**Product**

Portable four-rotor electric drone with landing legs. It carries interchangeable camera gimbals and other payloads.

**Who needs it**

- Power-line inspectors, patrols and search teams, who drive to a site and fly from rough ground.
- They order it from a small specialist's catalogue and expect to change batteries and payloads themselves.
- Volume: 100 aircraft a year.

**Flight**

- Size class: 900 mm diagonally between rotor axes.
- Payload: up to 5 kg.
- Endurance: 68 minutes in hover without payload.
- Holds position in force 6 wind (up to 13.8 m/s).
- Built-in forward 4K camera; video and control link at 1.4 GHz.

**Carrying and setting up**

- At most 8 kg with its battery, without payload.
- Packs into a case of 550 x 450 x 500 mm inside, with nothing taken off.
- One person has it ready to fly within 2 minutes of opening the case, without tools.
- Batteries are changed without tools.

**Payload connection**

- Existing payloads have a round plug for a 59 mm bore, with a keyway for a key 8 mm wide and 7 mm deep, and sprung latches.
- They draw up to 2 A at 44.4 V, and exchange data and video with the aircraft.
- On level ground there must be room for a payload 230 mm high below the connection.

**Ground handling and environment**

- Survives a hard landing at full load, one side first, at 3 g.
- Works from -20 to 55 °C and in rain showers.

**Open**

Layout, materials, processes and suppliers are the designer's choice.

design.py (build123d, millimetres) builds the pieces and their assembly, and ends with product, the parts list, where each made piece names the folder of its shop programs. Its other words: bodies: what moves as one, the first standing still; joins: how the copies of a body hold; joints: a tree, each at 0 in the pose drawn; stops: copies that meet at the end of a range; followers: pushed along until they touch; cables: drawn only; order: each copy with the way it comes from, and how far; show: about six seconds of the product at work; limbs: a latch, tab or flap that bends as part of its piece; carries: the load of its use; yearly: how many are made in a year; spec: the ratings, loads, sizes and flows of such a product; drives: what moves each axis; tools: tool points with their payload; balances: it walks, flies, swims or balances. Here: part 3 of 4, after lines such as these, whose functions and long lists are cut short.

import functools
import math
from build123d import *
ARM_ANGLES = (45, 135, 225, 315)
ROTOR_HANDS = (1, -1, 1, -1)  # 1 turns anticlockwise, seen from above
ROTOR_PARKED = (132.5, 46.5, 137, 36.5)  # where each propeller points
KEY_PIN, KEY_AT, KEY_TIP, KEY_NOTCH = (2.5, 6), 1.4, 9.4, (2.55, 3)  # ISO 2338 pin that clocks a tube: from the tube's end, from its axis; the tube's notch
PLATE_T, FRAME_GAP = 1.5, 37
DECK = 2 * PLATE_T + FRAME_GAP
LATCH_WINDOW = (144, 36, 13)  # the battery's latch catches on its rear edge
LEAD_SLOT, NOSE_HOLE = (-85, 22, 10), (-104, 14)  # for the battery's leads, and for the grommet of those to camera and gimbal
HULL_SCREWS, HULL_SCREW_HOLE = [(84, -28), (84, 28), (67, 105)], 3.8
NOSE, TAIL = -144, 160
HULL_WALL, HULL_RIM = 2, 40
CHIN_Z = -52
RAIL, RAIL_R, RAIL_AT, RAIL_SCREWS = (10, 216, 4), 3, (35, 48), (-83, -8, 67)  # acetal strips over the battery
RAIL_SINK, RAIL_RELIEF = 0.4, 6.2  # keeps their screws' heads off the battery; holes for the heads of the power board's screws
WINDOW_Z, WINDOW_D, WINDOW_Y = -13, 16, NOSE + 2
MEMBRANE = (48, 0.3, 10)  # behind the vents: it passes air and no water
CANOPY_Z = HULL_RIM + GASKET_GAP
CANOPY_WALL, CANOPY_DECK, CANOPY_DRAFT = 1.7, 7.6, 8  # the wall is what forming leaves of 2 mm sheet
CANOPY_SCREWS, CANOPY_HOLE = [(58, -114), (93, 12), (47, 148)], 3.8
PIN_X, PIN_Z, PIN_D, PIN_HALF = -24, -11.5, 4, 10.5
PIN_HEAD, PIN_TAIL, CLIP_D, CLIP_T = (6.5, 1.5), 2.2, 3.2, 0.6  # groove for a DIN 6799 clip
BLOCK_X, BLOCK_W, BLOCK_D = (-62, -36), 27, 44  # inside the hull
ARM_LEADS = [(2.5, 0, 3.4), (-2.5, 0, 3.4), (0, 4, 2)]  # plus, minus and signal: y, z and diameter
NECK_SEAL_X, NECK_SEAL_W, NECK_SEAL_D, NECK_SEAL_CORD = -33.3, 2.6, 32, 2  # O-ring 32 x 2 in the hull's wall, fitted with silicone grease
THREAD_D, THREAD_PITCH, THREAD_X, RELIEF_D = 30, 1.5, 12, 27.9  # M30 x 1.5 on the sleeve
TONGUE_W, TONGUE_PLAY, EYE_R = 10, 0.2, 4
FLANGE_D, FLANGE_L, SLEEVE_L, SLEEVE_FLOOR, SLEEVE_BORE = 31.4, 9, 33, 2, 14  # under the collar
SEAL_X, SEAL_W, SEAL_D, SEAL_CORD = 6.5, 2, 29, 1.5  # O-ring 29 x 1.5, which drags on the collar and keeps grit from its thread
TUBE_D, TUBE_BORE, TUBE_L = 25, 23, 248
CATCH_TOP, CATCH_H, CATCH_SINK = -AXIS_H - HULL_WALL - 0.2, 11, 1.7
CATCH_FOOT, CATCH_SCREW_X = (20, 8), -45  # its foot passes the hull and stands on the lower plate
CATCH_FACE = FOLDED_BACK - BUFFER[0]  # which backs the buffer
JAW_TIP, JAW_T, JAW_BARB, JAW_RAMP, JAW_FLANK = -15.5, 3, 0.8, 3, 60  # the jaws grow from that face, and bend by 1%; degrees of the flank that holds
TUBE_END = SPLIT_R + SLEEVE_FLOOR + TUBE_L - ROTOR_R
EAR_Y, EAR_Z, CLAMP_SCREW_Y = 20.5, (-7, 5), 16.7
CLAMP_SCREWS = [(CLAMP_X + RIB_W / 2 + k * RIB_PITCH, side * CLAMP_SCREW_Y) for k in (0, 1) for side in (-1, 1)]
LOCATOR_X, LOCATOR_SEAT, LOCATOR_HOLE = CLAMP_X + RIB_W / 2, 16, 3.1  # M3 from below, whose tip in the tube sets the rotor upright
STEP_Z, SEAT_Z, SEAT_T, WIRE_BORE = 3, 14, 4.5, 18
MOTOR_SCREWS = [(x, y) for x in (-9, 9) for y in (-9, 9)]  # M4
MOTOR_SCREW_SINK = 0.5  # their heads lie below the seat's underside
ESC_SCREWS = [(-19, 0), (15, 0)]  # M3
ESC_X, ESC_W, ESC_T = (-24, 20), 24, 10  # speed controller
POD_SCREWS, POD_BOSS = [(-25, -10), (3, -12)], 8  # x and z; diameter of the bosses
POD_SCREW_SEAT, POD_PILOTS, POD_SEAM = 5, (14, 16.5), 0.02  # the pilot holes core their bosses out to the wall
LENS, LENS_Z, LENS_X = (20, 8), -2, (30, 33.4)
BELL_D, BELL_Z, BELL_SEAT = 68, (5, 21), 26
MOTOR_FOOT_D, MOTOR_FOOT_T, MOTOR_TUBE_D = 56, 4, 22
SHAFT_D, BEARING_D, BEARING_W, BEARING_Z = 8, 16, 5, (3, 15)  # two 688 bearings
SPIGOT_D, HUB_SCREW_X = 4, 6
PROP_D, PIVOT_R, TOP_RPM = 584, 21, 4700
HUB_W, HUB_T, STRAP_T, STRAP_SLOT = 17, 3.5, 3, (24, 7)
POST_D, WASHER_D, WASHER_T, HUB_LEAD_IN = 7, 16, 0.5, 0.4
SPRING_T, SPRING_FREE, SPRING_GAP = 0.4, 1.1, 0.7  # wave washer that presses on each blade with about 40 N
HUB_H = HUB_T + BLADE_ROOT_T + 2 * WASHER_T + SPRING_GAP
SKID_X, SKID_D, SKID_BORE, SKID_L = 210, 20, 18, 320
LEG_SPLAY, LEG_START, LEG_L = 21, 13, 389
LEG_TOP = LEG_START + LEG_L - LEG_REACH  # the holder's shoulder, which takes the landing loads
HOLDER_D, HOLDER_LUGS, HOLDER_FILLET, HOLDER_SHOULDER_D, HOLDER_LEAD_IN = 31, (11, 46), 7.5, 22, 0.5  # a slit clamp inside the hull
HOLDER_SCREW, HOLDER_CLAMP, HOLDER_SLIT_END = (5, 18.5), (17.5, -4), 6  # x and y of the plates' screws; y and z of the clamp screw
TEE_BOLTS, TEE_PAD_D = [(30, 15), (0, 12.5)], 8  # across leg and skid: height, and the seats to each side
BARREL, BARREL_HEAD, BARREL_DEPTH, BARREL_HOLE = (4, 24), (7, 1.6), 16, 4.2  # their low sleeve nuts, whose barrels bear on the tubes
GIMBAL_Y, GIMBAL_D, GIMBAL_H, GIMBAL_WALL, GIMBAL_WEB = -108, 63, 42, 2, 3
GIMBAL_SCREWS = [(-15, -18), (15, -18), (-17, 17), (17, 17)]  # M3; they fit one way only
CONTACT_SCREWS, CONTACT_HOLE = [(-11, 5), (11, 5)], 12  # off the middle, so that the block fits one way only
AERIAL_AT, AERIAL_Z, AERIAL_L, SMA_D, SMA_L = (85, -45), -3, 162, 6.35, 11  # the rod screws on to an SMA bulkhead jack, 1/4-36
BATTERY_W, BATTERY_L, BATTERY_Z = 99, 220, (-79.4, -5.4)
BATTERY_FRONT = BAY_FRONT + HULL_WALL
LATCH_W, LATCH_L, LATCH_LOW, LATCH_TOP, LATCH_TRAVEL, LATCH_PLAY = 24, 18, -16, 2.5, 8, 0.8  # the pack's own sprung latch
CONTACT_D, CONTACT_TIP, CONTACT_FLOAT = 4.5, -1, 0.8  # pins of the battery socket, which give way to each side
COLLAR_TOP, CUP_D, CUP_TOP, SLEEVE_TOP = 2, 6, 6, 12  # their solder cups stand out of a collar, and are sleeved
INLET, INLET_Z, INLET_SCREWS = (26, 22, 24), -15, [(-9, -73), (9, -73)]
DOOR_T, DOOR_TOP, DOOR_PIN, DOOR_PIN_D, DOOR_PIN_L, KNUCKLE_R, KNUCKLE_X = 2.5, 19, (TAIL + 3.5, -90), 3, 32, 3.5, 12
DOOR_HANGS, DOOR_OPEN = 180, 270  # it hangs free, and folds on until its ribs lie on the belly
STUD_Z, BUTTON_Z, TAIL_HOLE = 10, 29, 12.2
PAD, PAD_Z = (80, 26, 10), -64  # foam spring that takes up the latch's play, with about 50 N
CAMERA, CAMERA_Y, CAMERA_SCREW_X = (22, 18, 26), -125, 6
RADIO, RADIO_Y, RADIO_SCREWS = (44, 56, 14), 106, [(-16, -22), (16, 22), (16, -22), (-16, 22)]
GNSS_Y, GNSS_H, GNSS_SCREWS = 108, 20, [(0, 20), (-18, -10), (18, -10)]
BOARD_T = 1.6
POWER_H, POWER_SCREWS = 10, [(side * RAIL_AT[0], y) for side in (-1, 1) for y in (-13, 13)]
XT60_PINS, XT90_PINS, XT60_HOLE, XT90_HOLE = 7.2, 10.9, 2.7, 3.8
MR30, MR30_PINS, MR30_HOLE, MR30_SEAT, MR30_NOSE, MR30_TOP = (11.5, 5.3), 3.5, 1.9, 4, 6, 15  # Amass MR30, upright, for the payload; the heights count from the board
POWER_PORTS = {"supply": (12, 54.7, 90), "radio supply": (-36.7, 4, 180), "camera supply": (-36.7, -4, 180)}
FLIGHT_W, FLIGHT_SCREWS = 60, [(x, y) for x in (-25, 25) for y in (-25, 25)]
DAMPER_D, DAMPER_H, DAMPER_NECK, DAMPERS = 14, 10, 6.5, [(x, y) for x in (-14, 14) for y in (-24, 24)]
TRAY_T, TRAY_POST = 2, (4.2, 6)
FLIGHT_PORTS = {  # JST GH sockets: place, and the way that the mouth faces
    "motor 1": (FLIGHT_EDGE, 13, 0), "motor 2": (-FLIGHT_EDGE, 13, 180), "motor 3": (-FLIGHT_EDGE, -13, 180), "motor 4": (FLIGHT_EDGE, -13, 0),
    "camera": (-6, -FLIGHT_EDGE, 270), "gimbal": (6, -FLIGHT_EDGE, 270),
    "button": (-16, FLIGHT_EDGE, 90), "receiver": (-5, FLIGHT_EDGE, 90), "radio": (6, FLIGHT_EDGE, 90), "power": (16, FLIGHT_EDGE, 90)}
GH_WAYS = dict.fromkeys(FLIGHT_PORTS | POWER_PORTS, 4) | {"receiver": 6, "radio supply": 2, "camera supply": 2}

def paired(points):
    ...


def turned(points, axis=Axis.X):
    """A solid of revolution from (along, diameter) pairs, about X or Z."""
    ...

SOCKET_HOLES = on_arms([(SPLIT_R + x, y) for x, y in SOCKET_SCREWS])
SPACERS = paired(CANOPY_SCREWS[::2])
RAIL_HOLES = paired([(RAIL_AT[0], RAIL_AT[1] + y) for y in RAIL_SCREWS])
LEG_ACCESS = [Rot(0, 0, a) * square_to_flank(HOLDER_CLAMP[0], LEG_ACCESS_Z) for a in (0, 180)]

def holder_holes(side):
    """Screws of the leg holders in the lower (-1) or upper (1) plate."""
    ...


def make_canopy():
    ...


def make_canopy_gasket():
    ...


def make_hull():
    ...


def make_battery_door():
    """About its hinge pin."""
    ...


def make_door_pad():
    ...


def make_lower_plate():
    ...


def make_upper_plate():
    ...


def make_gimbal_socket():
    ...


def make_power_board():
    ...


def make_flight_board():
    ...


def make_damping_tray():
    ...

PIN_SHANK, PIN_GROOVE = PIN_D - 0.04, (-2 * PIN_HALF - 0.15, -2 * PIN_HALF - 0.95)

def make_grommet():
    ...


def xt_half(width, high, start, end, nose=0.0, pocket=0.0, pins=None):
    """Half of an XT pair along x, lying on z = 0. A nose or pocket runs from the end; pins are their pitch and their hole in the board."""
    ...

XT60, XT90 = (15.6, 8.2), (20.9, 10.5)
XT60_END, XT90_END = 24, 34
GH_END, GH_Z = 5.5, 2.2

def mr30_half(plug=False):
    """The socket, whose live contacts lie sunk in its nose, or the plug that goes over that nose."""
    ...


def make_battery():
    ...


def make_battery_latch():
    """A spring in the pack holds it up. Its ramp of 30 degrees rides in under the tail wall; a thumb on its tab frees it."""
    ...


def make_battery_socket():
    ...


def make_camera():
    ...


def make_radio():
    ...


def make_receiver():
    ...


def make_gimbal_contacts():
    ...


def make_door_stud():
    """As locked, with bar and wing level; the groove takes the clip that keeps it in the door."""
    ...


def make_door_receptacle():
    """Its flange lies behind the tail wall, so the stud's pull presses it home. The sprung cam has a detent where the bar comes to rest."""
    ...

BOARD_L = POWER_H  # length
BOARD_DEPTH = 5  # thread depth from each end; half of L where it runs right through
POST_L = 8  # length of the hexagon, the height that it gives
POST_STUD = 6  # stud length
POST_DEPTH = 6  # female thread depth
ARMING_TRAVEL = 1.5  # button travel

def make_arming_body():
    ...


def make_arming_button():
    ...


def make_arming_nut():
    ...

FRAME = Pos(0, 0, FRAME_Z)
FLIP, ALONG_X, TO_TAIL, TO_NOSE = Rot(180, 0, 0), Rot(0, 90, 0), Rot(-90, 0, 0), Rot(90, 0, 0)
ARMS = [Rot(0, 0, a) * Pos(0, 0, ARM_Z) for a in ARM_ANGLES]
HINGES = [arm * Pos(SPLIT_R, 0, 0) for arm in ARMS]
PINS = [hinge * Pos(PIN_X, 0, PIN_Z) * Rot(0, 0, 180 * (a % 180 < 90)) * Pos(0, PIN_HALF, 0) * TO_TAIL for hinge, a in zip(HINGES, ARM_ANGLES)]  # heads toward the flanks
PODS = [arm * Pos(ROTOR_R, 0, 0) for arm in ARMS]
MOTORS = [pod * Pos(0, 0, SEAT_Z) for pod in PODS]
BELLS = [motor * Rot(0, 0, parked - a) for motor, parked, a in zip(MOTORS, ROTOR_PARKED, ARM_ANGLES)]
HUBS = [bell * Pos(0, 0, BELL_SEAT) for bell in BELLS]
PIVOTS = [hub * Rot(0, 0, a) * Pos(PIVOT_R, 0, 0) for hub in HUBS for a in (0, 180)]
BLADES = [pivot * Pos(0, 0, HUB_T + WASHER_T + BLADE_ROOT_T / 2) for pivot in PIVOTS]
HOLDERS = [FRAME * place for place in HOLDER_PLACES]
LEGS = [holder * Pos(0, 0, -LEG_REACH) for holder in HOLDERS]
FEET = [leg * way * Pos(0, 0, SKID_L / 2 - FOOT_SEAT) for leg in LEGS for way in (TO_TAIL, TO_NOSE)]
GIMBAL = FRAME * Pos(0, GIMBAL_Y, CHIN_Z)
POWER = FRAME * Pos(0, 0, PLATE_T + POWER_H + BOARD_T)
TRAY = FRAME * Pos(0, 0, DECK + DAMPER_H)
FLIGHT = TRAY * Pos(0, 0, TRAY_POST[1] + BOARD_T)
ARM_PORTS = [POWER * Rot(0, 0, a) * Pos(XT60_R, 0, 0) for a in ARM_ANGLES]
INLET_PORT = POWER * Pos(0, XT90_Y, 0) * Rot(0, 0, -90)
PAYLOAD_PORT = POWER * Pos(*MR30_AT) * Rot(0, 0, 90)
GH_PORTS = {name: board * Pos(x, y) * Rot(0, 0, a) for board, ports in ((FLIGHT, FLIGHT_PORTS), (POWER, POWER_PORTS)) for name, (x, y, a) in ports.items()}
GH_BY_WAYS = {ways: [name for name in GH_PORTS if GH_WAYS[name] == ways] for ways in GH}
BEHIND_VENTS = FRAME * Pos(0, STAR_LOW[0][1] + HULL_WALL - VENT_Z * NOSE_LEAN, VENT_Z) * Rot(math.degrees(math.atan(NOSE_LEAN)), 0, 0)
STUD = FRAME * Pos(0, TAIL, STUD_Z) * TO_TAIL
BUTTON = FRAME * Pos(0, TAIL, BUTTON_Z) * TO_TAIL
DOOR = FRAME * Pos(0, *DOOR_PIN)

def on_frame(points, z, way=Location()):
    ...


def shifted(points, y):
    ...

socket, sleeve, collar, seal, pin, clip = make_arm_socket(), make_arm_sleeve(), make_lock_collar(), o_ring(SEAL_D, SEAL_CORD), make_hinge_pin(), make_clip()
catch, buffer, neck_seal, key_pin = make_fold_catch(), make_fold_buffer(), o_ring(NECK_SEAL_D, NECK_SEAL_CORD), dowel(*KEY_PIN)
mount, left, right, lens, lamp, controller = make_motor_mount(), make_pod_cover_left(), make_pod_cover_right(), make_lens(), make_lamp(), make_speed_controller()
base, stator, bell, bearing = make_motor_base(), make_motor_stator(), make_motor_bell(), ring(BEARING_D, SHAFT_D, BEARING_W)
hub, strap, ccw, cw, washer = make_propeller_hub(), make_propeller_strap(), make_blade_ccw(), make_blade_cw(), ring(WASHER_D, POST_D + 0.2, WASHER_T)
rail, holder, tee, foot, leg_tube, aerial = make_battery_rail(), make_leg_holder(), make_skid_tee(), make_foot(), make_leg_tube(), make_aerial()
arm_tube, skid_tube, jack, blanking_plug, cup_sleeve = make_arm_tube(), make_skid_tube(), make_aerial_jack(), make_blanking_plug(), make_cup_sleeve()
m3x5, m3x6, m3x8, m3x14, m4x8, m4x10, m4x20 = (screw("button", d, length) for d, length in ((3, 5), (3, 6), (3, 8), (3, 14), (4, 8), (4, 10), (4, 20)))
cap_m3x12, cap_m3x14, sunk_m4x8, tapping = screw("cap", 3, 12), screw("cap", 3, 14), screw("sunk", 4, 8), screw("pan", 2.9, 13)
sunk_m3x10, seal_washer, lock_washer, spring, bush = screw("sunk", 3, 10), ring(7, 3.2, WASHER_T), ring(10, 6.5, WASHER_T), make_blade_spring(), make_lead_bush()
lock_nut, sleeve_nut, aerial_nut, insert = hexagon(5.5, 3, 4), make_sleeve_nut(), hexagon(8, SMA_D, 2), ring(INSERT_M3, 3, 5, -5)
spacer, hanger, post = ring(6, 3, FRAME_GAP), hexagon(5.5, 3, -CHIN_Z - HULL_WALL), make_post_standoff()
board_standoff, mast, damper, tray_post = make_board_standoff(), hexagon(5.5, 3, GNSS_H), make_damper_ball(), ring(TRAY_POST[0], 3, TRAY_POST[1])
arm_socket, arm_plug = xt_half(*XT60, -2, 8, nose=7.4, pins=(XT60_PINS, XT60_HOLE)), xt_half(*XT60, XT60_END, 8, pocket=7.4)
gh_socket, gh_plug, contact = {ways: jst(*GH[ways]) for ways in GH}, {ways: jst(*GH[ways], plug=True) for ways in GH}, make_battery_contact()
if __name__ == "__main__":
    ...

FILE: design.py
    assembly = Compound(children=[
        FRAME * make_hull(),  # Hull-1
        FRAME * Pos(0, 0, CANOPY_Z) * make_canopy(),  # Canopy-1
        FRAME * Pos(0, 0, HULL_RIM) * make_canopy_gasket(),  # Canopy gasket-1
        BEHIND_VENTS * Box(*MEMBRANE, align=(Align.CENTER, Align.MIN, Align.CENTER)),  # Vent membrane-1
        *[FRAME * place * blanking_plug for place in LEG_ACCESS],  # Blanking plug
        FRAME * make_lower_plate(),  # Lower plate-1
        FRAME * Pos(0, 0, DECK - PLATE_T) * make_upper_plate(),  # Upper plate-1
        *[place * spacer for place in on_frame(SPACERS, PLATE_T)],  # Frame spacer
        *[place * post for place in on_frame(paired(CANOPY_SCREWS), DECK)],  # Canopy post
        *[place * lock_nut for place in on_frame(paired(CANOPY_SCREWS[1:2]), DECK - PLATE_T, FLIP)],  # Post nut
        *[place * seal_washer for place in on_frame(paired(CANOPY_SCREWS), CANOPY_Z + CANOPY_DECK)],  # Sealing washer
        *[place * m3x6 for place in on_frame(paired(CANOPY_SCREWS), CANOPY_Z + CANOPY_DECK + WASHER_T)],  # Canopy screw, nylon patch
        *[place * insert for place in on_frame(paired(HULL_SCREWS), 0)],  # Hull insert
        *[place * m3x6 for place in on_frame(paired(HULL_SCREWS), PLATE_T)],  # Hull screw, nylon patch
        *[place * rail for place in on_frame(paired([RAIL_AT]), -RAIL[2])],  # Battery rail
        *[place * sunk_m3x10 for place in on_frame(RAIL_HOLES, RAIL_SINK - RAIL[2], FLIP)],  # Rail screw
        *[place * lock_nut for place in on_frame(RAIL_HOLES, PLATE_T)],  # Rail nut
        FRAME * Pos(0, NOSE_HOLE[0]) * make_grommet(),  # Grommet-1
        *[place * m3x8 for place in on_frame(SPACERS, 0, FLIP)],  # Spacer screw, thread lock
        *[place * m3x8 for place in on_frame(SOCKET_HOLES, 0, FLIP) + on_frame(SOCKET_HOLES, DECK)],  # Socket screw, thread lock
        *[place * socket for place in HINGES],  # Arm socket
        *[place * Pos(NECK_SEAL_X, 0, 0) * ALONG_X * neck_seal for place in HINGES],  # Neck O-ring
        *[place * catch for place in HINGES],  # Fold catch
        *[place * Pos(CATCH_FACE, 0, CATCH_TOP - CATCH_H / 2) * ALONG_X * buffer for place in HINGES],  # Fold buffer
        *[place * Pos(CATCH_SCREW_X, 0, CATCH_TOP - CATCH_H + CATCH_SINK) * FLIP * m4x20 for place in HINGES],  # Catch screw, nylon patch
        *[place * Pos(BLOCK_X[0] + 1, 0, 0) * ALONG_X * bush for place in HINGES],  # Lead bush
        *[place * sleeve for place in HINGES],  # Arm sleeve
        *[place * collar for place in HINGES],  # Lock collar
        *[place * Pos(SEAL_X, 0, 0) * ALONG_X * seal for place in HINGES],  # Collar O-ring
        *[place * pin for place in PINS],  # Hinge pin
        *[place * Pos(0, 0, (sum(PIN_GROOVE) - CLIP_T) / 2) * Rot(0, 0, -90) * clip for place in PINS],  # Pin clip
        *[place * Pos(SLEEVE_FLOOR, 0, 0) * ALONG_X * arm_tube for place in HINGES],  # Arm tube
        *[place * Pos(SLEEVE_FLOOR + KEY_AT, KEY_TIP, 0) * TO_TAIL * key_pin for place in HINGES],  # Arm key pin
        *[place * Pos(LOCATOR_X, 0, -LOCATOR_SEAT) * FLIP * m3x5 for place in PODS],  # Locating screw, thread lock
        *[place * mount for place in PODS],  # Motor mount
        *[place * Pos(x, y, EAR_Z[1]) * cap_m3x12 for place in PODS for x, y in CLAMP_SCREWS],  # Clamp screw, thread lock
        *[place * left for place in PODS],  # Pod cover left
        *[place * right for place in PODS],  # Pod cover right
        *[place * Pos(x, POD_SCREW_SEAT, z) * TO_TAIL * tapping for place in PODS for x, z in POD_SCREWS],  # Pod screw
        *[place * lens for place in PODS],  # Lamp lens
        *[place * lamp for place in PODS],  # Navigation lamp
        *[place * Pos(0, 0, -SEAT_T) * controller for place in MOTORS],  # Speed controller
        *[place * Pos(x, y, -SEAT_T - ESC_T) * FLIP * m3x14 for place in MOTORS for x, y in ESC_SCREWS],  # Controller screw, thread lock
        *[place * base for place in MOTORS],  # Motor base
        *[place * stator for place in MOTORS],  # Motor stator
        *[place * Pos(0, 0, z) * bearing for place in MOTORS for z in BEARING_Z],  # Motor bearing
        *[place * bell for place in BELLS],  # Motor bell
        *[place * Pos(x, y, MOTOR_SCREW_SINK - SEAT_T) * FLIP * sunk_m4x8 for place in MOTORS for x, y in MOTOR_SCREWS],  # Motor screw, thread lock
        *[place * hub for place in HUBS],  # Propeller hub
        *[place * Pos(x, 0, HUB_H) * cap_m3x14 for place in HUBS for x in (-HUB_SCREW_X, HUB_SCREW_X)],  # Hub screw, thread lock
        *[place * Pos(0, 0, HUB_H) * strap for place in HUBS],  # Propeller strap
        *[place * Pos(0, 0, HUB_H + STRAP_T) * m4x10 for place in PIVOTS],  # Pivot screw, thread lock
        *[place * Pos(0, 0, z) * washer for place in PIVOTS for z in (HUB_T, HUB_H - SPRING_GAP - WASHER_T)],  # Friction washer
        *[place * Pos(0, 0, HUB_H - SPRING_GAP) * spring for place in PIVOTS],  # Blade spring washer
        *[place * ccw for k, place in enumerate(BLADES) if ROTOR_HANDS[k // 2] > 0],  # Propeller blade CCW
        *[place * cw for k, place in enumerate(BLADES) if ROTOR_HANDS[k // 2] < 0],  # Propeller blade CW
        *[place * holder for place in HOLDERS],  # Leg holder
        *[place * m4x8 for place in on_frame(holder_holes(-1), 0, FLIP) + on_frame(holder_holes(1), DECK)],  # Holder screw, thread lock
        *[place * Pos(KEY_TIP, 0, LEG_TOP - KEY_AT) * ALONG_X * key_pin for place in HOLDERS],  # Leg key pin
        *[place * Pos(HOLDER_D / 2, *HOLDER_CLAMP) * ALONG_X * m4x20 for place in HOLDERS],  # Leg screw, thread lock
        *[place * leg_tube for place in LEGS],  # Leg tube
        *[place * tee for place in LEGS],  # Skid tee
        *[place * Pos(seat, 0, z) * ALONG_X * m3x14 for place in LEGS for z, seat in TEE_BOLTS],  # Tee screw, thread lock
        *[place * Pos(-seat, 0, z) * Rot(0, -90, 0) * sleeve_nut for place in LEGS for z, seat in TEE_BOLTS],  # Tee nut
        *[place * TO_TAIL * skid_tube for place in LEGS],  # Skid tube
        *[place * foot for place in FEET],  # Foot
        GIMBAL * make_gimbal_socket(),  # Gimbal socket-1
        GIMBAL * Pos(0, 0, -GIMBAL_WEB) * make_gimbal_contacts(),  # Gimbal contacts-1
        *[GIMBAL * Pos(x, y) * m3x8 for x, y in CONTACT_SCREWS],  # Contact screw, nylon patch
        *[GIMBAL * Pos(x, y, HULL_WALL) * hanger for x, y in GIMBAL_SCREWS],  # Gimbal hanger
        *[GIMBAL * Pos(x, y, -GIMBAL_WEB) * FLIP * m3x14 for x, y in GIMBAL_SCREWS],  # Gimbal screw, nylon patch
        *[place * m3x8 for place in on_frame(shifted(GIMBAL_SCREWS, GIMBAL_Y), PLATE_T)],  # Hanger screw, thread lock
        FRAME * Pos(0, CAMERA_Y, 0) * make_camera(),  # Camera-1
        FRAME * Pos(0, WINDOW_Y, WINDOW_Z) * TO_NOSE * turned([(0, 0), (0, WINDOW_D), (0.7, WINDOW_D), (0.7, 0)], Axis.Z),  # Camera window-1
        FRAME * Pos(0, BATTERY_FRONT, 0) * make_battery_socket(),  # Battery socket-1
        *[place * contact for place in on_frame(paired([(XT90_PINS / 2, BATTERY_FRONT)]), 0)],  # Battery contact
        *[place * cup_sleeve for place in on_frame(paired([(XT90_PINS / 2, LEAD_SLOT[0])]), 0)],  # Cup sleeve
        FRAME * Pos(0, RADIO_Y, PLATE_T) * make_radio(),  # Radio-1
        *[place * m3x8 for place in on_frame(paired([(CAMERA_SCREW_X, CAMERA_Y)]) + INLET_SCREWS, PLATE_T) + on_frame(shifted(RADIO_SCREWS, RADIO_Y), 0, FLIP)],  # Module screw, thread lock
        *[place * aerial for place in on_frame(paired([AERIAL_AT]), AERIAL_Z)],  # Aerial
        *[place * jack for place in on_frame(paired([AERIAL_AT]), PLATE_T)],  # Aerial jack
        *[place * lock_washer for place in on_frame(paired([AERIAL_AT]), 0, FLIP)],  # Aerial lock washer
        *[place * aerial_nut for place in on_frame(paired([AERIAL_AT]), -WASHER_T, FLIP)],  # Aerial nut
        POWER * Pos(0, 0, -BOARD_T) * make_power_board(),  # Power board-1
        *[place * board_standoff for place in on_frame(POWER_SCREWS, PLATE_T)],  # Board standoff
        *[place * arm_socket for place in ARM_PORTS],  # Arm power socket
        *[place * arm_plug for place in ARM_PORTS],  # Arm power plug
        INLET_PORT * xt_half(*XT90, -3, 24.6, pocket=9.5, pins=(XT90_PINS, XT90_HOLE)),  # Main power socket-1
        INLET_PORT * xt_half(*XT90, XT90_END, 24.6, nose=9.5),  # Main power plug-1
        PAYLOAD_PORT * mr30_half(),  # Payload power socket-1
        PAYLOAD_PORT * mr30_half(plug=True),  # Payload power plug-1
        FLIGHT * Pos(0, 0, -BOARD_T) * make_flight_board(),  # Flight controller board-1
        *[place * damper for place in on_frame(DAMPERS, DECK)],  # Board damper
        TRAY * make_damping_tray(),  # Damping tray-1
        *[TRAY * Pos(x, y) * tray_post for x, y in FLIGHT_SCREWS],  # Tray standoff
        *[GH_PORTS[name] * gh_socket[4] for name in GH_BY_WAYS[4]],  # Signal socket
        *[GH_PORTS[name] * gh_plug[4] for name in GH_BY_WAYS[4]],  # Signal plug
        *[GH_PORTS[name] * gh_socket[6] for name in GH_BY_WAYS[6]],  # Receiver socket
        *[GH_PORTS[name] * gh_plug[6] for name in GH_BY_WAYS[6]],  # Receiver plug
        *[GH_PORTS[name] * gh_socket[2] for name in GH_BY_WAYS[2]],  # Outlet socket
        *[GH_PORTS[name] * gh_plug[2] for name in GH_BY_WAYS[2]],  # Outlet plug
        FRAME * Pos(0, GNSS_Y, DECK + GNSS_H) * make_receiver(),  # Satellite receiver-1
        *[place * mast for place in on_frame(shifted(GNSS_SCREWS, GNSS_Y), DECK)],  # Receiver standoff
        *[place * m3x5 for place in on_frame(POWER_SCREWS, 0, FLIP) + [POWER * Pos(x, y) for x, y in POWER_SCREWS]],  # Power board screw, thread lock
        *[FLIGHT * Pos(x, y) * m3x5 for x, y in FLIGHT_SCREWS],  # Flight board screw, thread lock
        *[place * m3x8 for place in on_frame(shifted(GNSS_SCREWS, GNSS_Y), DECK - PLATE_T, FLIP) + on_frame(shifted(GNSS_SCREWS, GNSS_Y), DECK + GNSS_H + 2)],  # Receiver screw, nylon patch
        FRAME * Pos(0, BATTERY_FRONT, 0) * make_battery(),  # Battery-1
        FRAME * Pos(0, BATTERY_FRONT, 0) * make_battery_latch(),  # Battery latch-1
        DOOR * make_battery_door(),  # Battery door-1
        FRAME * Pos(0, TAIL, PAD_Z) * TO_NOSE * make_door_pad(),  # Door pad-1
        DOOR * ALONG_X * Pos(0, 0, -DOOR_PIN_L / 2) * turned([(0, 0), (0, DOOR_PIN_D), (DOOR_PIN_L, DOOR_PIN_D), (DOOR_PIN_L, 0)], Axis.Z),  # Door pin-1
        STUD * make_door_receptacle(),  # Door receptacle-1
        STUD * make_door_stud(),  # Door stud-1
        STUD * Pos(0, 0, -0.25 - CLIP_T) * clip,  # Stud clip-1
        BUTTON * make_arming_body(),  # Arming switch-1
        BUTTON * make_arming_button(),  # Arming button-1
        BUTTON * Pos(0, 0, -0.35) * make_arming_nut(),  # Switch nut-1
    ])


# ---------------------------------------------------------------- product

def point(place, x=0.0, y=0.0, z=0.0):
    return [round(v, 3) for v in (place * Pos(x, y, z)).position]

def way(place, x=0.0, y=0.0, z=0.0):
    return [round(v, 5) for v in (place * Pos(x, y, z)).position - place.position]


def names(piece, count, group=0):
    """The copies of a piece on one arm, leg or side."""
    return [f"{piece}-{group * count + k + 1}" for k in range(count)]


def blade_name(k, side):
    return f"Propeller blade {'CCW' if ROTOR_HANDS[k] > 0 else 'CW'}-{k // 2 * 2 + side + 1}"


def made(folder, material, finish, **more):
    return {"folder": folder, "material": material, "finish": finish, **more}


def bought(name, material, finish, grams, threads=()):
    return {"bought": name, "material": material, "finish": finish, "grams": grams, **({"threads": list(threads)} if threads else {})}


def black(standard):
    return {"bought": standard, "finish": "blackened steel"}


def thread(d, start, end, male=False, pitch=None):
    return {"male": male, "d": d, "pitch": pitch or {3: 0.5, 4: 0.7}[d], "from": list(start), "to": list(end)}


def both_ends(length, depth):
    return [thread(3, (0, 0, 0), (0, 0, depth)), thread(3, (0, 0, length), (0, 0, length - depth))]


def put(copies, come_from=None, travel=30, **more):
    return {"put": [copies] if isinstance(copies, str) else copies, **({"from": come_from, "travel": travel} if come_from else {}), **more}


UP, DOWN, AFT, FORE = [0, 0, 1], [0, 0, -1], [0, 1, 0], [0, -1, 0]
ALUMINIUM, HARD_ALUMINIUM, NYLON_BLACK = "aluminium 6061-T6", "aluminium 7075-T6", "#161618 plastic"
PLATE_SHEET = HARD_ALUMINIUM
SHELL_PLASTIC = "PC-ABS V0"
BLADE_NYLON = "PA6-GF30"
MOTOR = "brushless outrunner motor 6212, 130 KV, 12S, 1100 W, sensorless"
SWITCH = "panel push button 12 mm, momentary, flush, 2 A"
BATTERY = "lithium battery pack 12S 44.4 V 17 Ah, 755 Wh, with sprung latch, protection board, fuse, switch and thermistor"
BATTERY_SOCKET = f"anti-spark battery socket 90 A, blind-mating, panel mount, contacts floating {CONTACT_FLOAT} mm"
GH_KINDS = {4: "Signal", 6: "Receiver", 2: "Outlet"}

pieces = {
    "Hull": made("hull", SHELL_PLASTIC, "#121214 plastic"),
    "Canopy": made("canopy", "ASA", "#eef1f8 plastic"),
    "Canopy gasket": made("canopy_gasket", "foam", "black foam"),
    "Lower plate": made("lower_plate", PLATE_SHEET, "black anodised"),
    "Upper plate": made("upper_plate", PLATE_SHEET, "black anodised"),
    "Arm socket": made("arm_socket", HARD_ALUMINIUM, "black anodised"),
    "Arm sleeve": made("arm_sleeve", HARD_ALUMINIUM, "black anodised", threads=[thread(THREAD_D, (SLEEVE_L, 0, 0), (THREAD_X, 0, 0), True, THREAD_PITCH)]),
    "Lock collar": made("lock_collar", ALUMINIUM, "black anodised", threads=[thread(THREAD_D, (THREAD_X, 0, 0), (SLEEVE_L, 0, 0), False, THREAD_PITCH)]),
    "Hinge pin": made("hinge_pin", "stainless steel 420", "stainless steel"),
    "Fold catch": made("fold_catch", "PA12", NYLON_BLACK),
    "Fold buffer": made("fold_buffer", "rubber EPDM", "black rubber"),
    "Lead bush": made("lead_bush", "rubber EPDM", "black rubber"),
    "Motor mount": made("motor_mount", ALUMINIUM, "black anodised"),
    "Pod cover left": made("pod_cover_left", SHELL_PLASTIC, NYLON_BLACK),
    "Pod cover right": made("pod_cover_right", SHELL_PLASTIC, NYLON_BLACK),
    "Lamp lens": made("lamp_lens", "PC", "#e8e6dc plastic"),
    "Propeller hub": made("propeller_hub", HARD_ALUMINIUM, "black anodised"),
    "Propeller strap": made("propeller_strap", HARD_ALUMINIUM, "black anodised"),
    "Propeller blade CCW": made("blade_ccw", BLADE_NYLON, "#46464f plastic"),
    "Propeller blade CW": made("blade_cw", BLADE_NYLON, "#46464f plastic"),
    "Leg holder": made("leg_holder", ALUMINIUM, "black anodised"),
    "Skid tee": made("skid_tee", "PA12", NYLON_BLACK),
    "Foot": made("foot", "rubber EPDM", "black rubber"),
    "Gimbal socket": made("gimbal_socket", ALUMINIUM, "black anodised"),
    "Battery rail": made("battery_rail", "acetal (POM)", "white plastic"),
    "Battery door": made("battery_door", "PA12", NYLON_BLACK),
    "Door pad": made("door_pad", "foam", "dark grey foam"),
    "Damping tray": made("damping_tray", "brass C260", "brass"),
    "Power board": made("power_board", "FR4", "green"),
    "Flight controller board": made("flight_board", "FR4", "green"),
    # The tubes are sold plain; the maker notches and drills them in a jig
    "Arm tube": bought(f"roll-wrapped carbon fibre tube {TUBE_D} x {TUBE_BORE} x {TUBE_L}, notched and drilled", "carbon fibre", "#2e2c2e plastic", 29),
    "Leg tube": bought(f"roll-wrapped carbon fibre tube {TUBE_D} x {TUBE_BORE} x {LEG_L}, notched and drilled", "carbon fibre", "#242220 plastic", 45),
    "Skid tube": bought(f"roll-wrapped carbon fibre tube {SKID_D} x {SKID_BORE} x {SKID_L}, drilled", "carbon fibre", "#2e2c2e plastic", 30),
    "Motor base": bought(MOTOR, "aluminium 7075", "black anodised", 28, [thread(4, (x, y, 0), (x, y, MOTOR_FOOT_T)) for x, y in MOTOR_SCREWS]),
    "Motor stator": bought(MOTOR, "copper on silicon steel", "copper", 128),
    "Motor bearing": bought(MOTOR, "bearing steel", "steel", 4),
    "Motor bell": bought(MOTOR, "aluminium and steel", "black anodised", 86, [thread(3, (x, 0, BELL_SEAT), (x, 0, BELL_Z[1])) for x in (-HUB_SCREW_X, HUB_SCREW_X)]),
    "Speed controller": bought("potted brushless speed controller 12S 50 V 40 A, with 5 V lamp output", "aluminium and epoxy", "dark grey paint", 32),
    "Navigation lamp": bought("LED lamp module 5 V 0.5 W", "FR4", "white plastic", 1),
    "Battery": bought(BATTERY, "lithium cells in a PC case", "dark grey plastic", 2843),
    "Battery latch": bought(BATTERY, "PC", "orange plastic", 7),
    "Cup sleeve": bought("adhesive-lined heat-shrink sleeve 9/3 x 10", "polyolefin", "black rubber", 0.3),
    "Battery contact": bought(BATTERY_SOCKET, "brass", "brass", 5),
    "Battery socket": bought(BATTERY_SOCKET, "PA6", "yellow plastic", 10, [thread(3, (x, y - BATTERY_FRONT, 0), (x, y - BATTERY_FRONT, -7)) for x, y in INLET_SCREWS]),
    "Camera": bought("4K camera module 12 V 2.5 W", "aluminium and glass", "black plastic", 20, [thread(3, (x, 0, 0), (x, 0, -7)) for x in (-CAMERA_SCREW_X, CAMERA_SCREW_X)]),
    "Camera window": bought("coated glass disc 16 x 0.7", "glass", "clear", 0.4),
    "Radio": bought("video and control link radio 1.4 GHz, 12 V 6 W", "aluminium", "aluminium", 52, [thread(3, (x, y, 0), (x, y, 7)) for x, y in RADIO_SCREWS]),
    "Satellite receiver": bought("GNSS receiver with patch antenna and compass, 5 V 0.25 W", "ABS", "black plastic", 24),
    "Gimbal contacts": bought("spring-pin connector block, 10 ways, 3 A, with brass inserts", "PBT and brass", "black plastic", 12, [thread(3, (x, y, 0), (x, y, -7)) for x, y in CONTACT_SCREWS]),
    "Aerial": bought("rod dipole aerial 1.4 GHz with SMA plug", "TPE over brass", NYLON_BLACK, 15, [thread(SMA_D, (0, 0, 0), (0, 0, PLATE_T - SMA_L - AERIAL_Z), False, 0.706)]),
    "Aerial jack": bought("SMA bulkhead jack, right angle, on its coaxial lead", "brass", "brass", 4, [thread(SMA_D, (0, 0, 0), (0, 0, -SMA_L), True, 0.706)]),
    "Aerial lock washer": bought("toothed lock washer for an SMA bulkhead, 6.5 x 10 x 0.5", "phosphor bronze", "brass", 0.2),
    "Aerial nut": bought("SMA bulkhead nut 1/4-36", "brass", "brass", 0.5, [thread(SMA_D, (0, 0, 0), (0, 0, 2), False, 0.706)]),
    "Arming switch": bought(SWITCH, "stainless steel 304", "stainless steel", 5, [thread(12, (0, 0, 0), (0, 0, -12), True, 0.75)]),
    "Arming button": bought(SWITCH, "stainless steel 304", "stainless steel", 0.8),
    "Switch nut": bought(SWITCH, "nickel brass", "nickel", 1.1, [thread(12, (0, 0, -2), (0, 0, -5), False, 0.75)]),
    "Arm power socket": bought("XT60PW-F board socket, 30 A", "PA6 and brass", "yellow plastic", 4),
    "Arm power plug": bought("XT60-M plug, 30 A", "PA6 and brass", "yellow plastic", 3.5),
    "Main power socket": bought("XT90PW-M board socket, 90 A peak", "PA6 and brass", "yellow plastic", 9),
    "Main power plug": bought("XT90-F plug, 90 A peak", "PA6 and brass", "yellow plastic", 7),
    "Payload power socket": bought("MR30PB-FB board socket, 3 ways, 15 A", "PA6 and brass", "yellow plastic", 1.2),
    "Payload power plug": bought("MR30-M plug, 3 ways, 15 A", "PA6 and brass", "yellow plastic", 1.1),
    **{f"{kind} socket": bought(f"JST GH board socket, {ways} ways, 1 A", "PA6 and brass", "white plastic", 0.2) for ways, kind in GH_KINDS.items()},
    **{f"{kind} plug": bought(f"JST GH locking plug, {ways} ways, 1 A", "PA6 and brass", "white plastic", 0.1) for ways, kind in GH_KINDS.items()},
    "Frame spacer": bought("round aluminium standoff M3 x 37, female-female", "aluminium", "black anodised", 2.2, both_ends(FRAME_GAP, 10)),
    "Gimbal hanger": bought("aluminium hexagon standoff M3 x 50, female-female", "aluminium", "aluminium", 3.2, both_ends(-CHIN_Z - HULL_WALL, 10)),
    "Receiver standoff": bought("nylon hexagon standoff M3 x 20, female-female", "PA6", "black plastic", 0.5, both_ends(GNSS_H, 8)),
    "Board standoff": bought("hexagon standoff M3 x 10, female-female, 5.5 across flats, brass", "brass", "brass", 1.76, both_ends(BOARD_L, BOARD_DEPTH)),
    "Canopy post": bought("male-female hexagon standoff M3 x 8 + 6, 5.5 across flats, brass, stud with locking patch", "brass", "brass", 1.78, [thread(3, (0, 0, -0.75), (0, 0, -POST_STUD), True), thread(3, (0, 0, POST_L), (0, 0, POST_L - POST_DEPTH))]),
    "Board damper": bought("hollow silicone damper ball 14 x 10 for 6.5 mm holes, 30 Shore A, 0.5 N/mm", "silicone", "blue rubber", 0.8),
    "Friction washer": bought("nylon washer 7.2 x 16 x 0.5", "PA6", "black plastic", 0.1),
    "Blade spring washer": bought(f"wave washer 7.4 x {WASHER_D} x {SPRING_T}, one bow, free height {SPRING_FREE}", "stainless spring steel 301", "stainless steel", 0.5) | {"flexible": True},
    "Grommet": bought("rubber grommet for a 14 mm hole, 14 x 10, 1.5 mm panel", "rubber", "black rubber", 1.06) | {"flexible": True},
    "Blanking plug": bought("rubber blanking grommet for a 12 mm hole, 2 mm panel", "rubber EPDM", "black rubber", 0.5) | {"flexible": True},
    "Vent membrane": bought("self-adhesive waterproof vent membrane 48 x 10, on a polyester carrier", "PET", "black plastic", 0.1),
    "Door stud": bought("quarter-turn stud 5 mm with wing head", "stainless steel 303", "stainless steel", 5),
    "Door receptacle": bought("quarter-turn receptacle for a 12 mm hole, sprung cam with detent", "stainless steel 303", "stainless steel", 4),
    "Collar O-ring": {"bought": f"ORING {SEAL_D}x{SEAL_CORD}"},
    "Neck O-ring": {"bought": f"ORING {NECK_SEAL_D}x{NECK_SEAL_CORD}"},
    **{name: {"bought": f"ISO2338 {KEY_PIN[0]}x{KEY_PIN[1]}"} for name in ("Arm key pin", "Leg key pin")},
    "Tray standoff": {"bought": f"STANDOFF M3x{TRAY_POST[1]}"},
    **{name: {"bought": "DIN6799 3.2"} for name in ("Pin clip", "Stud clip")},
    "Door pin": {"bought": f"ISO2338 {DOOR_PIN_D}x{DOOR_PIN_L}"},
    "Hull insert": {"bought": "INSERT M3x5"},
    **{name: {"bought": "ISO10511 M3"} for name in ("Post nut", "Rail nut")},
    "Sealing washer": {"bought": "NYLON M3"},
    "Rail screw": {"bought": "ISO10642 M3x10"},
    "Tee screw, thread lock": black("ISO7380 M3x14"),
    "Tee nut": bought(f"sleeve nut M3, barrel {BARREL[0]} x {BARREL[1]}, low head with hexagon socket", "stainless steel 303", "blackened steel", 1.9, [thread(3, (0, 0, -BARREL[1]), (0, 0, BARREL_DEPTH - BARREL[1]))]),
    **{name: black("ISO7380 M4x20") for name in ("Leg screw, thread lock", "Catch screw, nylon patch")},
    "Canopy screw, nylon patch": {"bought": "ISO7380 M3x6", "finish": "stainless steel"},
    "Pod screw": black("TAPPING 2.9x13"),
    "Clamp screw, thread lock": black("ISO4762 M3x12"),
    "Hub screw, thread lock": black("ISO4762 M3x14"),
    "Pivot screw, thread lock": black("ISO7380 M4x10"),
    "Motor screw, thread lock": {"bought": "ISO10642 M4x8"},
    "Holder screw, thread lock": {"bought": "ISO7380 M4x8"},
    "Controller screw, thread lock": {"bought": "ISO7380 M3x14"},
    "Gimbal screw, nylon patch": {"bought": "ISO7380 M3x14"},
    "Hull screw, nylon patch": {"bought": "ISO7380 M3x6"},
    **{name: {"bought": "ISO7380 M3x5"} for name in ("Power board screw, thread lock", "Flight board screw, thread lock")},
    "Locating screw, thread lock": black("ISO7380 M3x5"),
    **{name: {"bought": "ISO7380 M3x8"} for name in ("Spacer screw, thread lock", "Socket screw, thread lock", "Hanger screw, thread lock", "Module screw, thread lock", "Receiver screw, nylon patch", "Contact screw, nylon patch")},
}

COLLAR_BACK, COLLAR_OFF = 3000, 5100  # degrees that free the hinge, and that take the collar off its thread


def gh(port, part):
    """The copy that is a port's socket or plug."""
    return f"{GH_KINDS[GH_WAYS[port]]} {part}-{GH_BY_WAYS[GH_WAYS[port]].index(port) + 1}"


POWER_SOCKETS = [*names("Arm power socket", 4), "Main power socket-1", "Payload power socket-1", *(gh(port, "socket") for port in POWER_PORTS)]
FLIGHT_SOCKETS = [gh(port, "socket") for port in FLIGHT_PORTS]
bodies, joints, stops, limbs, followers, drives, cables = {"frame": ["Hull-1"]}, [], [], [], [], [], []
joins = [*([copy, "Hull-1", "glue"] for copy in ("Canopy gasket-1", "Camera window-1", "Vent membrane-1", "Door pin-1", "Door receptacle-1")), ["Door pad-1", "Battery door-1", "glue"],
         *([copy, "Hull-1", "press"] for copy in names("Hull insert", 6)),  # knurled, and melted in with a hot tip
         *([f"{piece}-{n}", f"{host}-{n}", how] for piece, host, how in (("Lead bush", "Arm socket", "press"), ("Fold buffer", "Fold catch", "glue"), ("Arm key pin", "Arm sleeve", "press")) for n in range(1, 5)),
         *([copy, "Damping tray-1", "press"] for copy in names("Tray standoff", 4)),
         *([copy, "Power board-1", "solder"] for copy in POWER_SOCKETS),
         *([copy, "Flight controller board-1", "solder"] for copy in FLIGHT_SOCKETS),
         *([copy.replace("socket", "plug"), copy, "press"] for copy in POWER_SOCKETS + FLIGHT_SOCKETS),  # held by sprung contacts and latches
         *([f"{piece}-{n}", f"{host}-{n}", how] for n in (1, 2) for piece, host, how in (
             ("Skid tube", "Skid tee", "glue"), ("Leg tube", "Skid tee", "glue"), ("Leg holder", "Leg tube", "clamp"), ("Leg key pin", "Leg holder", "press"), ("Cup sleeve", "Battery contact", "glue"))),
         *([f"Foot-{n + 1}", f"Skid tube-{n // 2 + 1}", "press"] for n in range(4))]
packed = {}

for k, (hinge, pod, hub_place) in enumerate(zip(HINGES, PODS, HUBS)):
    n = k + 1
    arm, rotor = f"arm {n}", f"rotor {n}"
    bodies[arm] = [f"{piece}-{n}" for piece in ("Arm sleeve", "Collar O-ring", "Arm key pin", "Arm tube", "Locating screw, thread lock", "Motor mount", "Pod cover left", "Pod cover right", "Lamp lens", "Navigation lamp", "Speed controller", "Motor base", "Motor stator")] + [
        copy for piece, count in (("Clamp screw, thread lock", 4), ("Pod screw", 2), ("Controller screw, thread lock", 2), ("Motor bearing", 2), ("Motor screw, thread lock", 4)) for copy in names(piece, count, k)]
    bodies[f"collar {n}"] = [f"Lock collar-{n}"]
    bodies[rotor] = [f"Motor bell-{n}", f"Propeller hub-{n}", f"Propeller strap-{n}", *names("Hub screw, thread lock", 2, k), *names("Pivot screw, thread lock", 2, k), *names("Friction washer", 4, k), *names("Blade spring washer", 2, k)]
    joins += [[f"Arm tube-{n}", f"Arm sleeve-{n}", "glue"], [f"Motor mount-{n}", f"Arm tube-{n}", "clamp"], [f"Navigation lamp-{n}", f"Lamp lens-{n}", "glue"]]
    inboard = math.copysign(90, math.sin(math.radians(ARM_ANGLES[k] + 180 - ROTOR_PARKED[k])))
    folded = {f"blade {n}a": inboard, f"blade {n}b": -inboard, f"lock {n}": COLLAR_BACK}
    packed |= folded
    joints += [
        {"name": f"fold {n}", "type": "hinge", "on": "frame", "moves": arm, "at": point(hinge, PIN_X, 0, PIN_Z), "axis": way(hinge, y=1), "range": [0, 90], "after": folded, "holds_by": [f"Lock collar-{n}", f"Arm socket-{n}"]},
        {"name": f"lock {n}", "type": "screw", "on": arm, "moves": f"collar {n}", "at": point(hinge), "axis": way(hinge, x=1), "pitch": THREAD_PITCH, "range": [0, COLLAR_OFF], "comes_out": True},  # off its thread, it stays on the tube
        {"name": rotor, "type": "hinge", "on": arm, "moves": rotor, "at": point(hub_place), "axis": UP}]
    stops += [{"joint": f"fold {n}", "at": at, "between": [f"Arm sleeve-{n}", f"{stop}-{n}"]} for at, stop in ((0, "Arm socket"), (90, "Fold buffer"))]
    for side, letter in ((1, "a"), (-1, "b")):
        inner, outer = sorted((side * (CATCH_FOOT[1] / 2 + 0.1), side * (TONGUE_W + JAW_T)))
        limbs += [{"name": f"jaw {n}{letter}", "of": f"Fold catch-{n}", "box": [[CATCH_FACE + 0.5, inner, CATCH_TOP - CATCH_H - 1], [JAW_TIP + 1, outer, CATCH_TOP + 1]],
                   "at": point(hinge, CATCH_FACE + 0.5, side * (TONGUE_W + TONGUE_PLAY + JAW_T) / 2, CATCH_TOP - CATCH_H / 2), "axis": [0, 0, side], "range": [0, 2.6]}]
        followers += [{"joint": f"jaw {n}{letter}", "between": [f"jaw {n}{letter}", f"Arm sleeve-{n}"], "toward": -1}]
    drives += [{"joint": rotor, "by": [f"Motor stator-{n}", f"Motor bell-{n}"], "rated": 1.1, "peak": 1.7, "speed": TOP_RPM * 6}]  # 53 N of thrust at top speed, for 1.3 N m and 39 V
    for side, letter in enumerate("ab"):
        blade = f"blade {n}{letter}"
        bodies[blade] = [blade_name(k, side)]
        joints += [{"name": blade, "type": "hinge", "on": rotor, "moves": blade, "at": point(BLADES[2 * k + side]), "axis": UP, "range": [-90, 90], "holds_by": [f"Friction washer-{4 * k + 2 * side + 2}", blade_name(k, side)]}]

bodies |= {"battery": ["Battery-1"], "latch": ["Battery latch-1"], "door": ["Battery door-1", "Door pad-1"], "door stud": ["Door stud-1", "Stud clip-1"], "button": ["Arming button-1"]}
joints += [
    {"name": "door", "type": "hinge", "on": "frame", "moves": "door", "at": point(DOOR), "axis": [-1, 0, 0], "range": [0, DOOR_OPEN], "after": {"door stud": 90}, "holds_by": ["Door stud-1", "Door receptacle-1"]},
    {"name": "door stud", "type": "hinge", "on": "door", "moves": "door stud", "at": point(STUD), "axis": AFT},
    {"name": "battery", "type": "slide", "on": "frame", "moves": "battery", "at": point(FRAME, 0, 0, BATTERY_Z[0]), "axis": AFT, "range": [0, BATTERY_L + 20], "comes_out": True,
     "after": {"door stud": 90, "door": DOOR_HANGS, "latch": LATCH_TRAVEL}, "holds_by": ["Battery latch-1", "Lower plate-1"]},
    {"name": "latch", "type": "slide", "on": "battery", "moves": "latch", "at": point(FRAME, 0, LATCH_WINDOW[0], LATCH_LOW), "axis": DOWN, "range": [0, LATCH_TRAVEL], "after": {"door stud": 90, "door": DOOR_HANGS}},
    {"name": "arming", "type": "slide", "on": "frame", "moves": "button", "at": point(BUTTON), "axis": FORE, "range": [0, ARMING_TRAVEL]}]
stops += [{"joint": "door", "at": at, "between": ["Battery door-1", "Hull-1"]} for at in (0, DOOR_OPEN)]


def cable(d, colour, *stations):
    """Each station: body, place, a point there and the way that the cable runs."""
    cables.append({"d": d, "finish": f"{colour} rubber", "through": [[body, point(place, *at), way(place, *Vector(heading).normalized())] for body, place, at, heading in stations]})


def inside(*stations):
    return [("frame", FRAME, at, heading) for at, heading in stations]


def plug(port, arriving=False):
    return ("frame", GH_PORTS[port], (GH_END, 0, GH_Z), (-1 if arriving else 1, 0, 0))


# Rails
#   44.4 V (50.4 V full), 14 A in hover, 66 A at full thrust and 80 A while the rotors speed up: battery with its fuse and switch, blind-mating socket, two 10 AWG leads, XT90, shunt on the power board
#   44.4 V, 20 A peak to each arm: XT60 on the power board, two 14 AWG leads through hinge and tube, 40 A speed controller
#   44.4 V, 2 A to the gimbal: switch, 3 A fuse and MR30 on the power board, three-core lead, spring pins; the pins are dead until a seated gimbal ties the third core to minus
#   12 V, 1 A: step-down converter on the power board, with a fuse, socket and lead each for the radio, 0.5 A, and the camera, 0.2 A
#   5 V, 1 A, of which 0.2 A is drawn: a converter of its own, JST GH lead to the flight controller; the receiver gets its share through a resistor and a fuse
#   3.3 V, 0.15 A: regulator on the flight controller, for its processor, two inertial sensors and the barometer
# Loads and inputs
#   motors 1 to 4: three 14 AWG phase leads from their speed controllers, each commanded over a JST GH lead from the flight controller
#   lamps: 5 V output of each speed controller
#   receiver, radio, camera, gimbal: one serial port each, and I2C for the receiver's compass on its six-core lead; camera and gimbal send their video to the radio over a lead each; the radio has a coaxial lead to each aerial
#   arming button: an input of the flight controller, which takes no start command from the remote control until it is pressed; controllers stop when their signal is lost
#   stop: the remote control cuts the motors; the pack's switch, pressed through the door's window, cuts all power without the flight controller
# Leads are soldered at the battery socket, the speed controllers and the gimbal's power pins, once threaded; at the bought modules they end in the modules' own small plugs
OUT, TWIST_R, TWIST_PITCH = (1, 0, 0), 8.5, 96
for k, (arm_place, hinge, pod) in enumerate(zip(ARMS, HINGES, PODS)):
    arm = f"arm {k + 1}"

    def along_arm(y, z):
        """Through hinge and tube, where the leads lie in a loose twist that pays out as the arm folds."""
        twist = [(arm, hinge * Rot(math.degrees(math.atan2(z, y)) + 90 * q, 0, 0), (SLEEVE_L + q * TWIST_PITCH / 4, TWIST_R, 0), (TWIST_PITCH, 0, 2 * math.pi * TWIST_R)) for q in range(9)]
        return [("frame", hinge, (BLOCK_X[0], y, z), OUT), ("frame", hinge, (PIN_X - 6, y, z), OUT), (arm, hinge, (SLEEVE_FLOOR, y, z), OUT), *twist, (arm, pod, (TUBE_END, y, z), OUT), (arm, pod, (ESC_X[0], y, z + 2), OUT)]

    for (y, z, d), colour in zip(ARM_LEADS, ("red", "black")):
        cable(d, colour, ("frame", ARM_PORTS[k], (XT60_END, math.copysign(XT60_PINS / 2, y), XT60[1] / 2), OUT), *along_arm(y, z))
    sx, sy = (math.copysign(1, v) for v in way(arm_place, x=1)[:2])
    y, z, d = ARM_LEADS[-1]
    cable(d, "white", plug(f"motor {k + 1}"), *inside(((sx * 46, sy * 22, DECK + 15), (sx * 0.5, sy, -0.7)), ((sx * 52, sy * 44, DECK - 3), (sx * 0.6, sy, -0.8))), *along_arm(y, z))
    for x, colour in ((-9.5, "black"), (-5.9, "blue"), (-2.3, "yellow")):
        cable(3.4, colour, (arm, pod, (x, ESC_W / 2, SEAT_Z - 11), (0, 1, 0)), (arm, pod, (x, ESC_W / 2 + 11, SEAT_Z), UP))
    for y, colour in ((1.5, "red"), (-1.5, "black")):
        cable(1, colour, (arm, pod, (ESC_X[1], y, 2), OUT), (arm, pod, (LENS_X[0] - 2.5, y, 2), OUT))
for side, colour in ((1, "red"), (-1, "black")):
    x = -side * XT90_PINS / 2
    loop = [((x, LEAD_SLOT[0], CUP_TOP), UP), ((x, LEAD_SLOT[0], SLEEVE_TOP), UP), ((x - side * 3, -101, 28), (-side * 0.4, -1, 0)), ((x - side * 19, -113, 26), (-side, 0, -0.15)),
            ((x - side * 35, -98, 22), (0, 1, -0.1)), ((x - side * 18, -83, 18.5), (side, 0, 0))]  # 120 mm of slack, so that the plug can be drawn and lifted
    cable(5, colour, *inside(*loop), ("frame", INLET_PORT, (XT90_END, x, XT90[1] / 2), (-1, 0, 0)))
    cable(1.8, "black", *inside(((side * 14, RADIO_Y - RADIO[1] / 2, 6), FORE), ((side * 26, 20, 5), FORE), ((side * 27, -11, 5), (side * 0.1, -1, 0)), ((side * 44, -26, 5), (side, -0.35, 0)), ((side * (AERIAL_AT[0] - SMA_D / 2), AERIAL_AT[1], 7), (side, 0, 0))))
    cable(1.2, colour, ("frame", GH_PORTS["button"], (GH_END, side, GH_Z), OUT), *inside(((-9 - side, 62, DECK - 1), (0.1, 1, -0.9)), ((-6 - side, 100, BUTTON_Z), AFT)), ("frame", BUTTON, (-side * 2.5, 0, -23), UP))
cable(2, "red", plug("supply"), *inside(((11, 72, 28), UP), ((11, 58, DECK + 6), (0, -1, 0.5))), plug("power", True))
cable(2, "grey", plug("radio"), *inside(((3, 56, 30), (0, 0.2, -1)), ((0, RADIO_Y - RADIO[1] / 2, 8), AFT)))
cable(2, "red", plug("radio supply"), *inside(((-49, 12, 12), (0, 1, -0.4)), ((-32, 30, 6), (1, 1, 0)), ((-19, RADIO_Y - RADIO[1] / 2, 9), AFT)))
cable(2, "red", plug("camera supply"), *inside(((-49, -12, 12), (0, -1, -0.4)), ((-31, -30, 8), (0.6, -1, 0)), ((-27, -70, 7), FORE), ((-14, -107, 12), (1, 0, 0)), ((-3.4, NOSE_HOLE[0] + 2.2, 2), DOWN), ((5, CAMERA_Y + CAMERA[1] / 2, -18), FORE)))
cable(2.4, "grey", plug("receiver"), *inside(((0, GNSS_Y - 16.3, DECK + GNSS_H + 5), AFT)))
cable(2, "grey", plug("camera"), *inside(((-5, -70, DECK + 4), (0, -1, -0.5)), ((-1.6, NOSE_HOLE[0] - 3, 0), DOWN), ((-1.6, CAMERA_Y + CAMERA[1] / 2, -12), FORE)))
cable(2, "grey", plug("gimbal"), *inside(((5, -70, DECK + 4), (0, -1, -0.5)), ((1.6, NOSE_HOLE[0] - 3, 0), DOWN), ((-0.5, GIMBAL_Y - 3, CHIN_Z - GIMBAL_WEB), DOWN)))
for side, end in ((-1, ((-5, CAMERA_Y + CAMERA[1] / 2, -18), FORE)), (1, ((3.2, GIMBAL_Y, CHIN_Z - GIMBAL_WEB), DOWN))):
    cable(2, "blue", *inside(((side * 7, RADIO_Y - RADIO[1] / 2, 6), FORE), ((side * 13, -20, 5), FORE), ((side * 18, -68, 7), (0, -1, 0.3)), ((side * 11, -96, 13), (-side * 0.7, -1, 0)), ((side * 3.6, NOSE_HOLE[0], 3), DOWN), end))
cable(3, "red", ("frame", PAYLOAD_PORT, (0, 0, MR30_TOP), UP), *inside(((32, -10, 37), (-0.2, -1, -0.15)), ((24, -34, 32), (-0.45, -1, -0.1)), ((3, -80, 28), (-0.3, -1, -0.3)), ((0, NOSE_HOLE[0] + 2.8, 2), DOWN), ((-1, GIMBAL_Y + 3, CHIN_Z - GIMBAL_WEB), DOWN)))

order = [
    put("Hull-1"), put(names("Hull insert", 6), UP, 60), put("Camera window-1", FORE), put("Vent membrane-1", path=[[0, 10, 0], [0, 0, 40]]),
    {"group": "power board", "steps": [put("Power board-1"), put(POWER_SOCKETS, UP), *(put(gh(port, "plug"), way(GH_PORTS[port], x=1), 10) for port in POWER_PORTS)]},
    *({"group": f"holder {k + 1}", "steps": [put(f"Leg holder-{k + 1}"), put(f"Leg key pin-{k + 1}", way(leg, x=1))]} for k, leg in enumerate(LEGS)),
    {"group": "lower deck", "steps": [
        put("Lower plate-1"), put("Grommet-1", UP), put(["Camera-1", "Battery socket-1", *names("Battery contact", 2), *names("Gimbal hanger", 4), *names("Battery rail", 2)], DOWN, 60),
        put(names("Rail screw", 6), DOWN), put(names("Module screw, thread lock", 4) + names("Hanger screw, thread lock", 4) + names("Rail nut", 6) + names("Cup sleeve", 2), UP),
        put(["Radio-1", *names("Board standoff", 4), *names("Frame spacer", 4), *names("Aerial jack", 2)], UP, 50), put("@holder 1", UP, 50), put("@holder 2", UP, 50),
        put(names("Aerial lock washer", 2), DOWN), put(names("Aerial nut", 2), DOWN),
        put(names("Module screw, thread lock", 4, 1) + names("Power board screw, thread lock", 4) + names("Spacer screw, thread lock", 4) + names("Holder screw, thread lock", 4), DOWN)]},
    put("@lower deck", UP, 120),
    *({"group": f"socket {k + 1}", "steps": [put(f"Arm socket-{k + 1}"), put(f"Neck O-ring-{k + 1}", way(arm, x=1), 40)]} for k, arm in enumerate(ARMS)),
    *(put(f"@socket {k + 1}", path=[way(arm, x=-36), [0, 0, 60]]) for k, arm in enumerate(ARMS)), put(names("Hull screw, nylon patch", 6), UP, 50),
    put("Door receptacle-1", path=[[0, -10, 0], [0, 0, 50]]), put(["Arming switch-1", "Arming button-1"], AFT, 40), put("Switch nut-1", path=[[0, -28, 0], [0, 0, 40]]),
    put("@power board", UP, 60), put(names("Power board screw, thread lock", 4, 1), UP, 50),
    put("Main power plug-1", path=[[0, -11, 0], [0, 0, 50]]), put("Payload power plug-1", UP, 40),
    {"group": "flight board", "steps": [put("Flight controller board-1"), put(FLIGHT_SOCKETS, UP)]},
    {"group": "tray", "steps": [put("Damping tray-1"), put(names("Tray standoff", 4), DOWN)]},
    {"group": "upper deck", "steps": [
        put("Upper plate-1"), put(names("Board damper", 4) + names("Receiver standoff", 3) + names("Canopy post", 2, 1), UP),
        put(names("Receiver screw, nylon patch", 3) + names("Post nut", 2), DOWN), put("@tray", UP)]},
